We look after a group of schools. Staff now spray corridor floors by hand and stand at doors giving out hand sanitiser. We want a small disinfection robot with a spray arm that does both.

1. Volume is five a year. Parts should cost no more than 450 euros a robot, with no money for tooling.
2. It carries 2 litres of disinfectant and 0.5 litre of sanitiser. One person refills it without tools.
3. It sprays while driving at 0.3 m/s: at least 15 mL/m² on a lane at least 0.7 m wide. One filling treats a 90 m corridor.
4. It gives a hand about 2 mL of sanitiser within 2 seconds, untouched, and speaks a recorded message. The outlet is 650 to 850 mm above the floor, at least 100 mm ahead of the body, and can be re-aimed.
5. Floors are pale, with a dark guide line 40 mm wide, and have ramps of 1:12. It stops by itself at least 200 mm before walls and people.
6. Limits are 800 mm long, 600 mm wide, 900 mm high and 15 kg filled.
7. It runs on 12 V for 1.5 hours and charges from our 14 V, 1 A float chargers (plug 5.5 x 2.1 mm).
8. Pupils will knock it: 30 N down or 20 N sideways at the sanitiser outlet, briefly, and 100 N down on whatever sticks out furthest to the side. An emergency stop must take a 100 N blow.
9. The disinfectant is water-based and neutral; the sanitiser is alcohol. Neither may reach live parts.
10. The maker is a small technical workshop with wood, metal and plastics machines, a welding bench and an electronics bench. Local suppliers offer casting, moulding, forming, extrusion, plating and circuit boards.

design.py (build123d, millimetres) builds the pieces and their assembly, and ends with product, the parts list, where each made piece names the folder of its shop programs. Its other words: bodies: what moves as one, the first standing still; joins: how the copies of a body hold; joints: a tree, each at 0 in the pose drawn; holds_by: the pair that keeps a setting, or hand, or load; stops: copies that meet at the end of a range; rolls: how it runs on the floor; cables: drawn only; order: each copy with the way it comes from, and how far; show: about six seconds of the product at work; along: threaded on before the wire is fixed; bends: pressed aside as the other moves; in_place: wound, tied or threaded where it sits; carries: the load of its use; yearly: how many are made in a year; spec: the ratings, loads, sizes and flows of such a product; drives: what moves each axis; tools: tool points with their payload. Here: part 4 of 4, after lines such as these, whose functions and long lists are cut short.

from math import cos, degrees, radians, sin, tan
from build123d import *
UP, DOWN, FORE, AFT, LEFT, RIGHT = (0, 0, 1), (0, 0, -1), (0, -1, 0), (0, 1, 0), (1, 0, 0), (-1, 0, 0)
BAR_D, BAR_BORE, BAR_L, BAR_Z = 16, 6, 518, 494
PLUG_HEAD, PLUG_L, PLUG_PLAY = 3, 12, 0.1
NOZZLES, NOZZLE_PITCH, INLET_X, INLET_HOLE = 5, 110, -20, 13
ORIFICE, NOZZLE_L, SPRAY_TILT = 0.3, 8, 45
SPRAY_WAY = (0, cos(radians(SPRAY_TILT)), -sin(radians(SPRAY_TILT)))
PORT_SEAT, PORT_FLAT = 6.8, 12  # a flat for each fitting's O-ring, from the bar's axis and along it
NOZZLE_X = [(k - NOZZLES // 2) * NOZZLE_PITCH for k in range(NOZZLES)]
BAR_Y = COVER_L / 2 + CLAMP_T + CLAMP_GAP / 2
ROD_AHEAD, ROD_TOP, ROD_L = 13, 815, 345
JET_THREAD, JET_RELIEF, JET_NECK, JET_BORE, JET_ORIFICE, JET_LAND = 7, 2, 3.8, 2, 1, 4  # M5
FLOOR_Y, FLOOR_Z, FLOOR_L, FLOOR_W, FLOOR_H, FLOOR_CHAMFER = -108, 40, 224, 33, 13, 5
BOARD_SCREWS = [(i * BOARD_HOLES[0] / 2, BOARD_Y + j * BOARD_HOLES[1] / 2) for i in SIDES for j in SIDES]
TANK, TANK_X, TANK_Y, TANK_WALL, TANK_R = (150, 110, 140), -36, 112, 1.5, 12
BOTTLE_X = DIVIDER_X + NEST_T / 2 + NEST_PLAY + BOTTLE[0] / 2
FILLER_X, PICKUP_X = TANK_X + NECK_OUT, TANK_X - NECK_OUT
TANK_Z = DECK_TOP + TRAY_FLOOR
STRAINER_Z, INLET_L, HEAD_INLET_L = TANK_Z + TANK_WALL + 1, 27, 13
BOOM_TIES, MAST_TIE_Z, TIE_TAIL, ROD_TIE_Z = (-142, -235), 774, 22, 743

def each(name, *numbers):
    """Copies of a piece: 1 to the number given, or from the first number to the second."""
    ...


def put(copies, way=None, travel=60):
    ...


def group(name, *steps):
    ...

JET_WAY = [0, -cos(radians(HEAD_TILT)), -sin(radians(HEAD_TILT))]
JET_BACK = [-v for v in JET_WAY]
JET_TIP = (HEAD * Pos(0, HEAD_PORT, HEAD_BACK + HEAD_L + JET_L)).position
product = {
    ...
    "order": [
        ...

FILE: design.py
        put("@controller", UP, 260), put(each("Board screw", len(BOARD_SCREWS)), UP, 260), put("Fuse-1", UP, 260),

        group("spray bar", put("Spray bar-1"), put("Bar plug-1", RIGHT), put("Bar plug-2", LEFT), put(each("Spray nozzle", NOZZLES), SPRAY_WAY), put("Bar inlet-1", FORE)),
        group("rear", put("Rear panel-1"), put("Backing-1", FORE), put(each("Bar clamp", 2), AFT), put("@spray bar", AFT), put(each("Bar clamp", 3, 4), AFT),
              put(each("Clamp bolt", 4), AFT, 80), put(each("Clamp washer", 4), FORE), put(each("Clamp nut", 4), FORE),
              put(each("Corner post", 2), FORE)),
        group("splash wall", put("Splash wall-1"), put("Wall seal-1", DOWN), put("Wall gland-1", FORE), put(["Gland nut-1", "Dose gasket-1"], AFT),
              put(["Dose pump-1", "Dose motor-1"], AFT, 80),
              put(each("Doser screw", 2), AFT), put(each("Doser nut", 2), FORE), put("Dose valve-1", UP)),
        group("left", put("Left panel-1"), put(each("Door ledge", 2), RIGHT), put(each("Door insert", 4), RIGHT),
              put(["Main switch-1", "Charge socket-1"], LEFT), put("Socket nut-1", RIGHT)),
        group("baffle", put("Baffle-1"), put(each("Speaker", 2), AFT), put(each("Speaker screw", 4), FORE), put(each("Speaker nut", 4), AFT)),
        group("front", put("Front panel-1"), put(each("Baffle post", 2), AFT), put("@baffle", AFT), put(each("Baffle screw", 4), AFT)),
        group("socket", put("Mast socket-1"), put("Rod nut-3", UP)),
        group("lid", put("Lid-1"), put("Stop button-1", UP), put("Stop nut-1", DOWN), put(each("Hatch ledge", 2), DOWN), put("Doubler-1", DOWN),
              put("Mast gasket-1", DOWN), put("@socket", DOWN), put(each("Socket screw", 4), DOWN)),
        group("head", put("Head-1"), put(["Hand nozzle-1", "Hand sensor-1"], JET_WAY), put("Head inlet-1", JET_BACK), put("Head yoke-1", JET_BACK),
              put(each("Yoke screw", 2), JET_BACK)),
        group("sensor box", put("Sensor box-1"), put("Motion sensor-1", AFT), put(each("Sensor screw", 2), AFT)),
        group("mast", put("Upright-1"), put("Corner key-1", UP), put("Boom-1", FORE), put("Boom plug-1", FORE),
              put("Friction washer-1", RIGHT), put("Friction washer-2", LEFT),
              put("@head", JET_WAY), put("Pivot bolt-1", RIGHT), put("Wave washer-1", LEFT), put("Pivot nut-1", LEFT), put("Stop pin-1", LEFT),
              put("@sensor box", FORE), put("Box back-1", AFT), put(each("Box screw", 4), AFT)),
        group("roof", put("@lid"), put("@mast", UP), put("Mast jaw-1", RIGHT, 140), put(each("Jaw bolt", 2), RIGHT, 180), put(each("Jaw washer", 2), LEFT, 140),
              put(each("Jaw nut", 2), LEFT, 140), put("Rod nut-2", DOWN, 20), put("Tie rod-1", UP, 360), put("Rod washer-1", DOWN), put("Rod lock nut-1", DOWN),
              put("Rod nut-1", UP)),
        group("cover", put("Right panel-1"), put("@splash wall", LEFT, 180), put("@front", FORE), put("@rear", AFT), put("@left", LEFT, 160), put("@roof", UP, 140),
              {"put": ["Mast hose-1"], "in_place": "threaded"}, {"put": [*each("Hose tie", len(BOOM_TIES)), "Mast tie-1", "Rod tie-1"], "in_place": "tied"},
              put(each("Mast plug", 2), DOWN, 300)),
        put("@cover", UP, 360), put(each("Cover screw", 4), DOWN, 170), put("Door-1", LEFT, 120), put(each("Door screw", 4), LEFT, 120),

        group("pickup", put("Pickup cap-1"), put("Tank dip tube-1", DOWN), put("Strainer-1", DOWN), put(["Spray coupling plug-1", "Spray coupling socket-1"], UP)),
        group("tank", put("Tank-1"), put("@pickup", UP, 220), put("Tank cap-1", UP)),
        group("bottle cap", put("Bottle cap-1"), put("Bottle dip tube-1", DOWN), put(["Dose coupling plug-1", "Dose coupling socket-1"], UP)),
        group("bottle", put("Bottle-1"), put("@bottle cap", UP, 180)),
        put("@tank", UP, 660), put("@bottle", UP, 660),
        *[{"put": [hose], "in_place": "threaded"} for hose in ("Pressure hose-1", "Suction hose-1", "Sanitiser hose-1")],
        put("Hatch-1", UP, 320),
    ],
    "show": [
        {"move": {"roll": 450}, "seconds": 1.6},
        {"move": {"head tilt": -22}, "seconds": 0.6},
        {"move": {"head tilt": 20}, "seconds": 0.9},
        {"move": {"roll": 370, "castor swivel": 180, "head tilt": 0}, "seconds": 0.8},
        {"move": {"roll": 150}, "seconds": 0.9},
        {"move": {"roll": 230, "castor swivel": 360}, "seconds": 0.7},
        {"move": {"roll": 500}, "seconds": 1},
    ],
    "spec": {
        "grams": 9400,
        "size": [BAR_L + 2 * PLUG_HEAD, None, ROD_TOP],
        "volts": 12, "watts": 35, "run_hours": 1.5,  # on one charge, with both wheels and the spray pump running
        "loads": [{"on": "Head-1", "newtons": 30, "way": DOWN}, {"on": "Head-1", "newtons": 20, "way": LEFT},  # short knocks, for strength; a steady 11 to 16 N there tips a tricycle of this size
                  {"on": "Spray bar-1", "newtons": 100, "way": DOWN, "at": [BAR_L / 2 - 10, BAR_Y, BAR_Z]},
                  {"on": "Floor bar-1", "newtons": 55, "way": AFT},  # all that the tyres can push: the bar folds
                  {"on": "Floor bar-1", "newtons": 55, "way": FORE, "at": [FLOOR_L / 2 - 12, FLOOR_Y, FLOOR_Z + 4]},  # in reverse, against its stops
                  {"on": "Stop button-1", "newtons": 100, "way": DOWN}, {"in": "Spray bar-1", "bar": 4.5}],
        "flows": [
            *[{"of": "water", "bar": 3, "in": [PICKUP_X, TANK_Y, STRAINER_Z + 22], "out": list(Vector(x, BAR_Y, BAR_Z) + Vector(SPRAY_WAY) * (PORT_SEAT + NOZZLE_L - 3)), "bore": 2} for x in NOZZLE_X[::NOZZLES - 1]],
            {"of": "alcohol", "bar": 0.5, "in": [BOTTLE_X, TANK_Y, TANK_Z + 10], "out": list(JET_TIP - Vector(JET_WAY) * (JET_LAND + 3)), "bore": 2},
        ],
    },
}
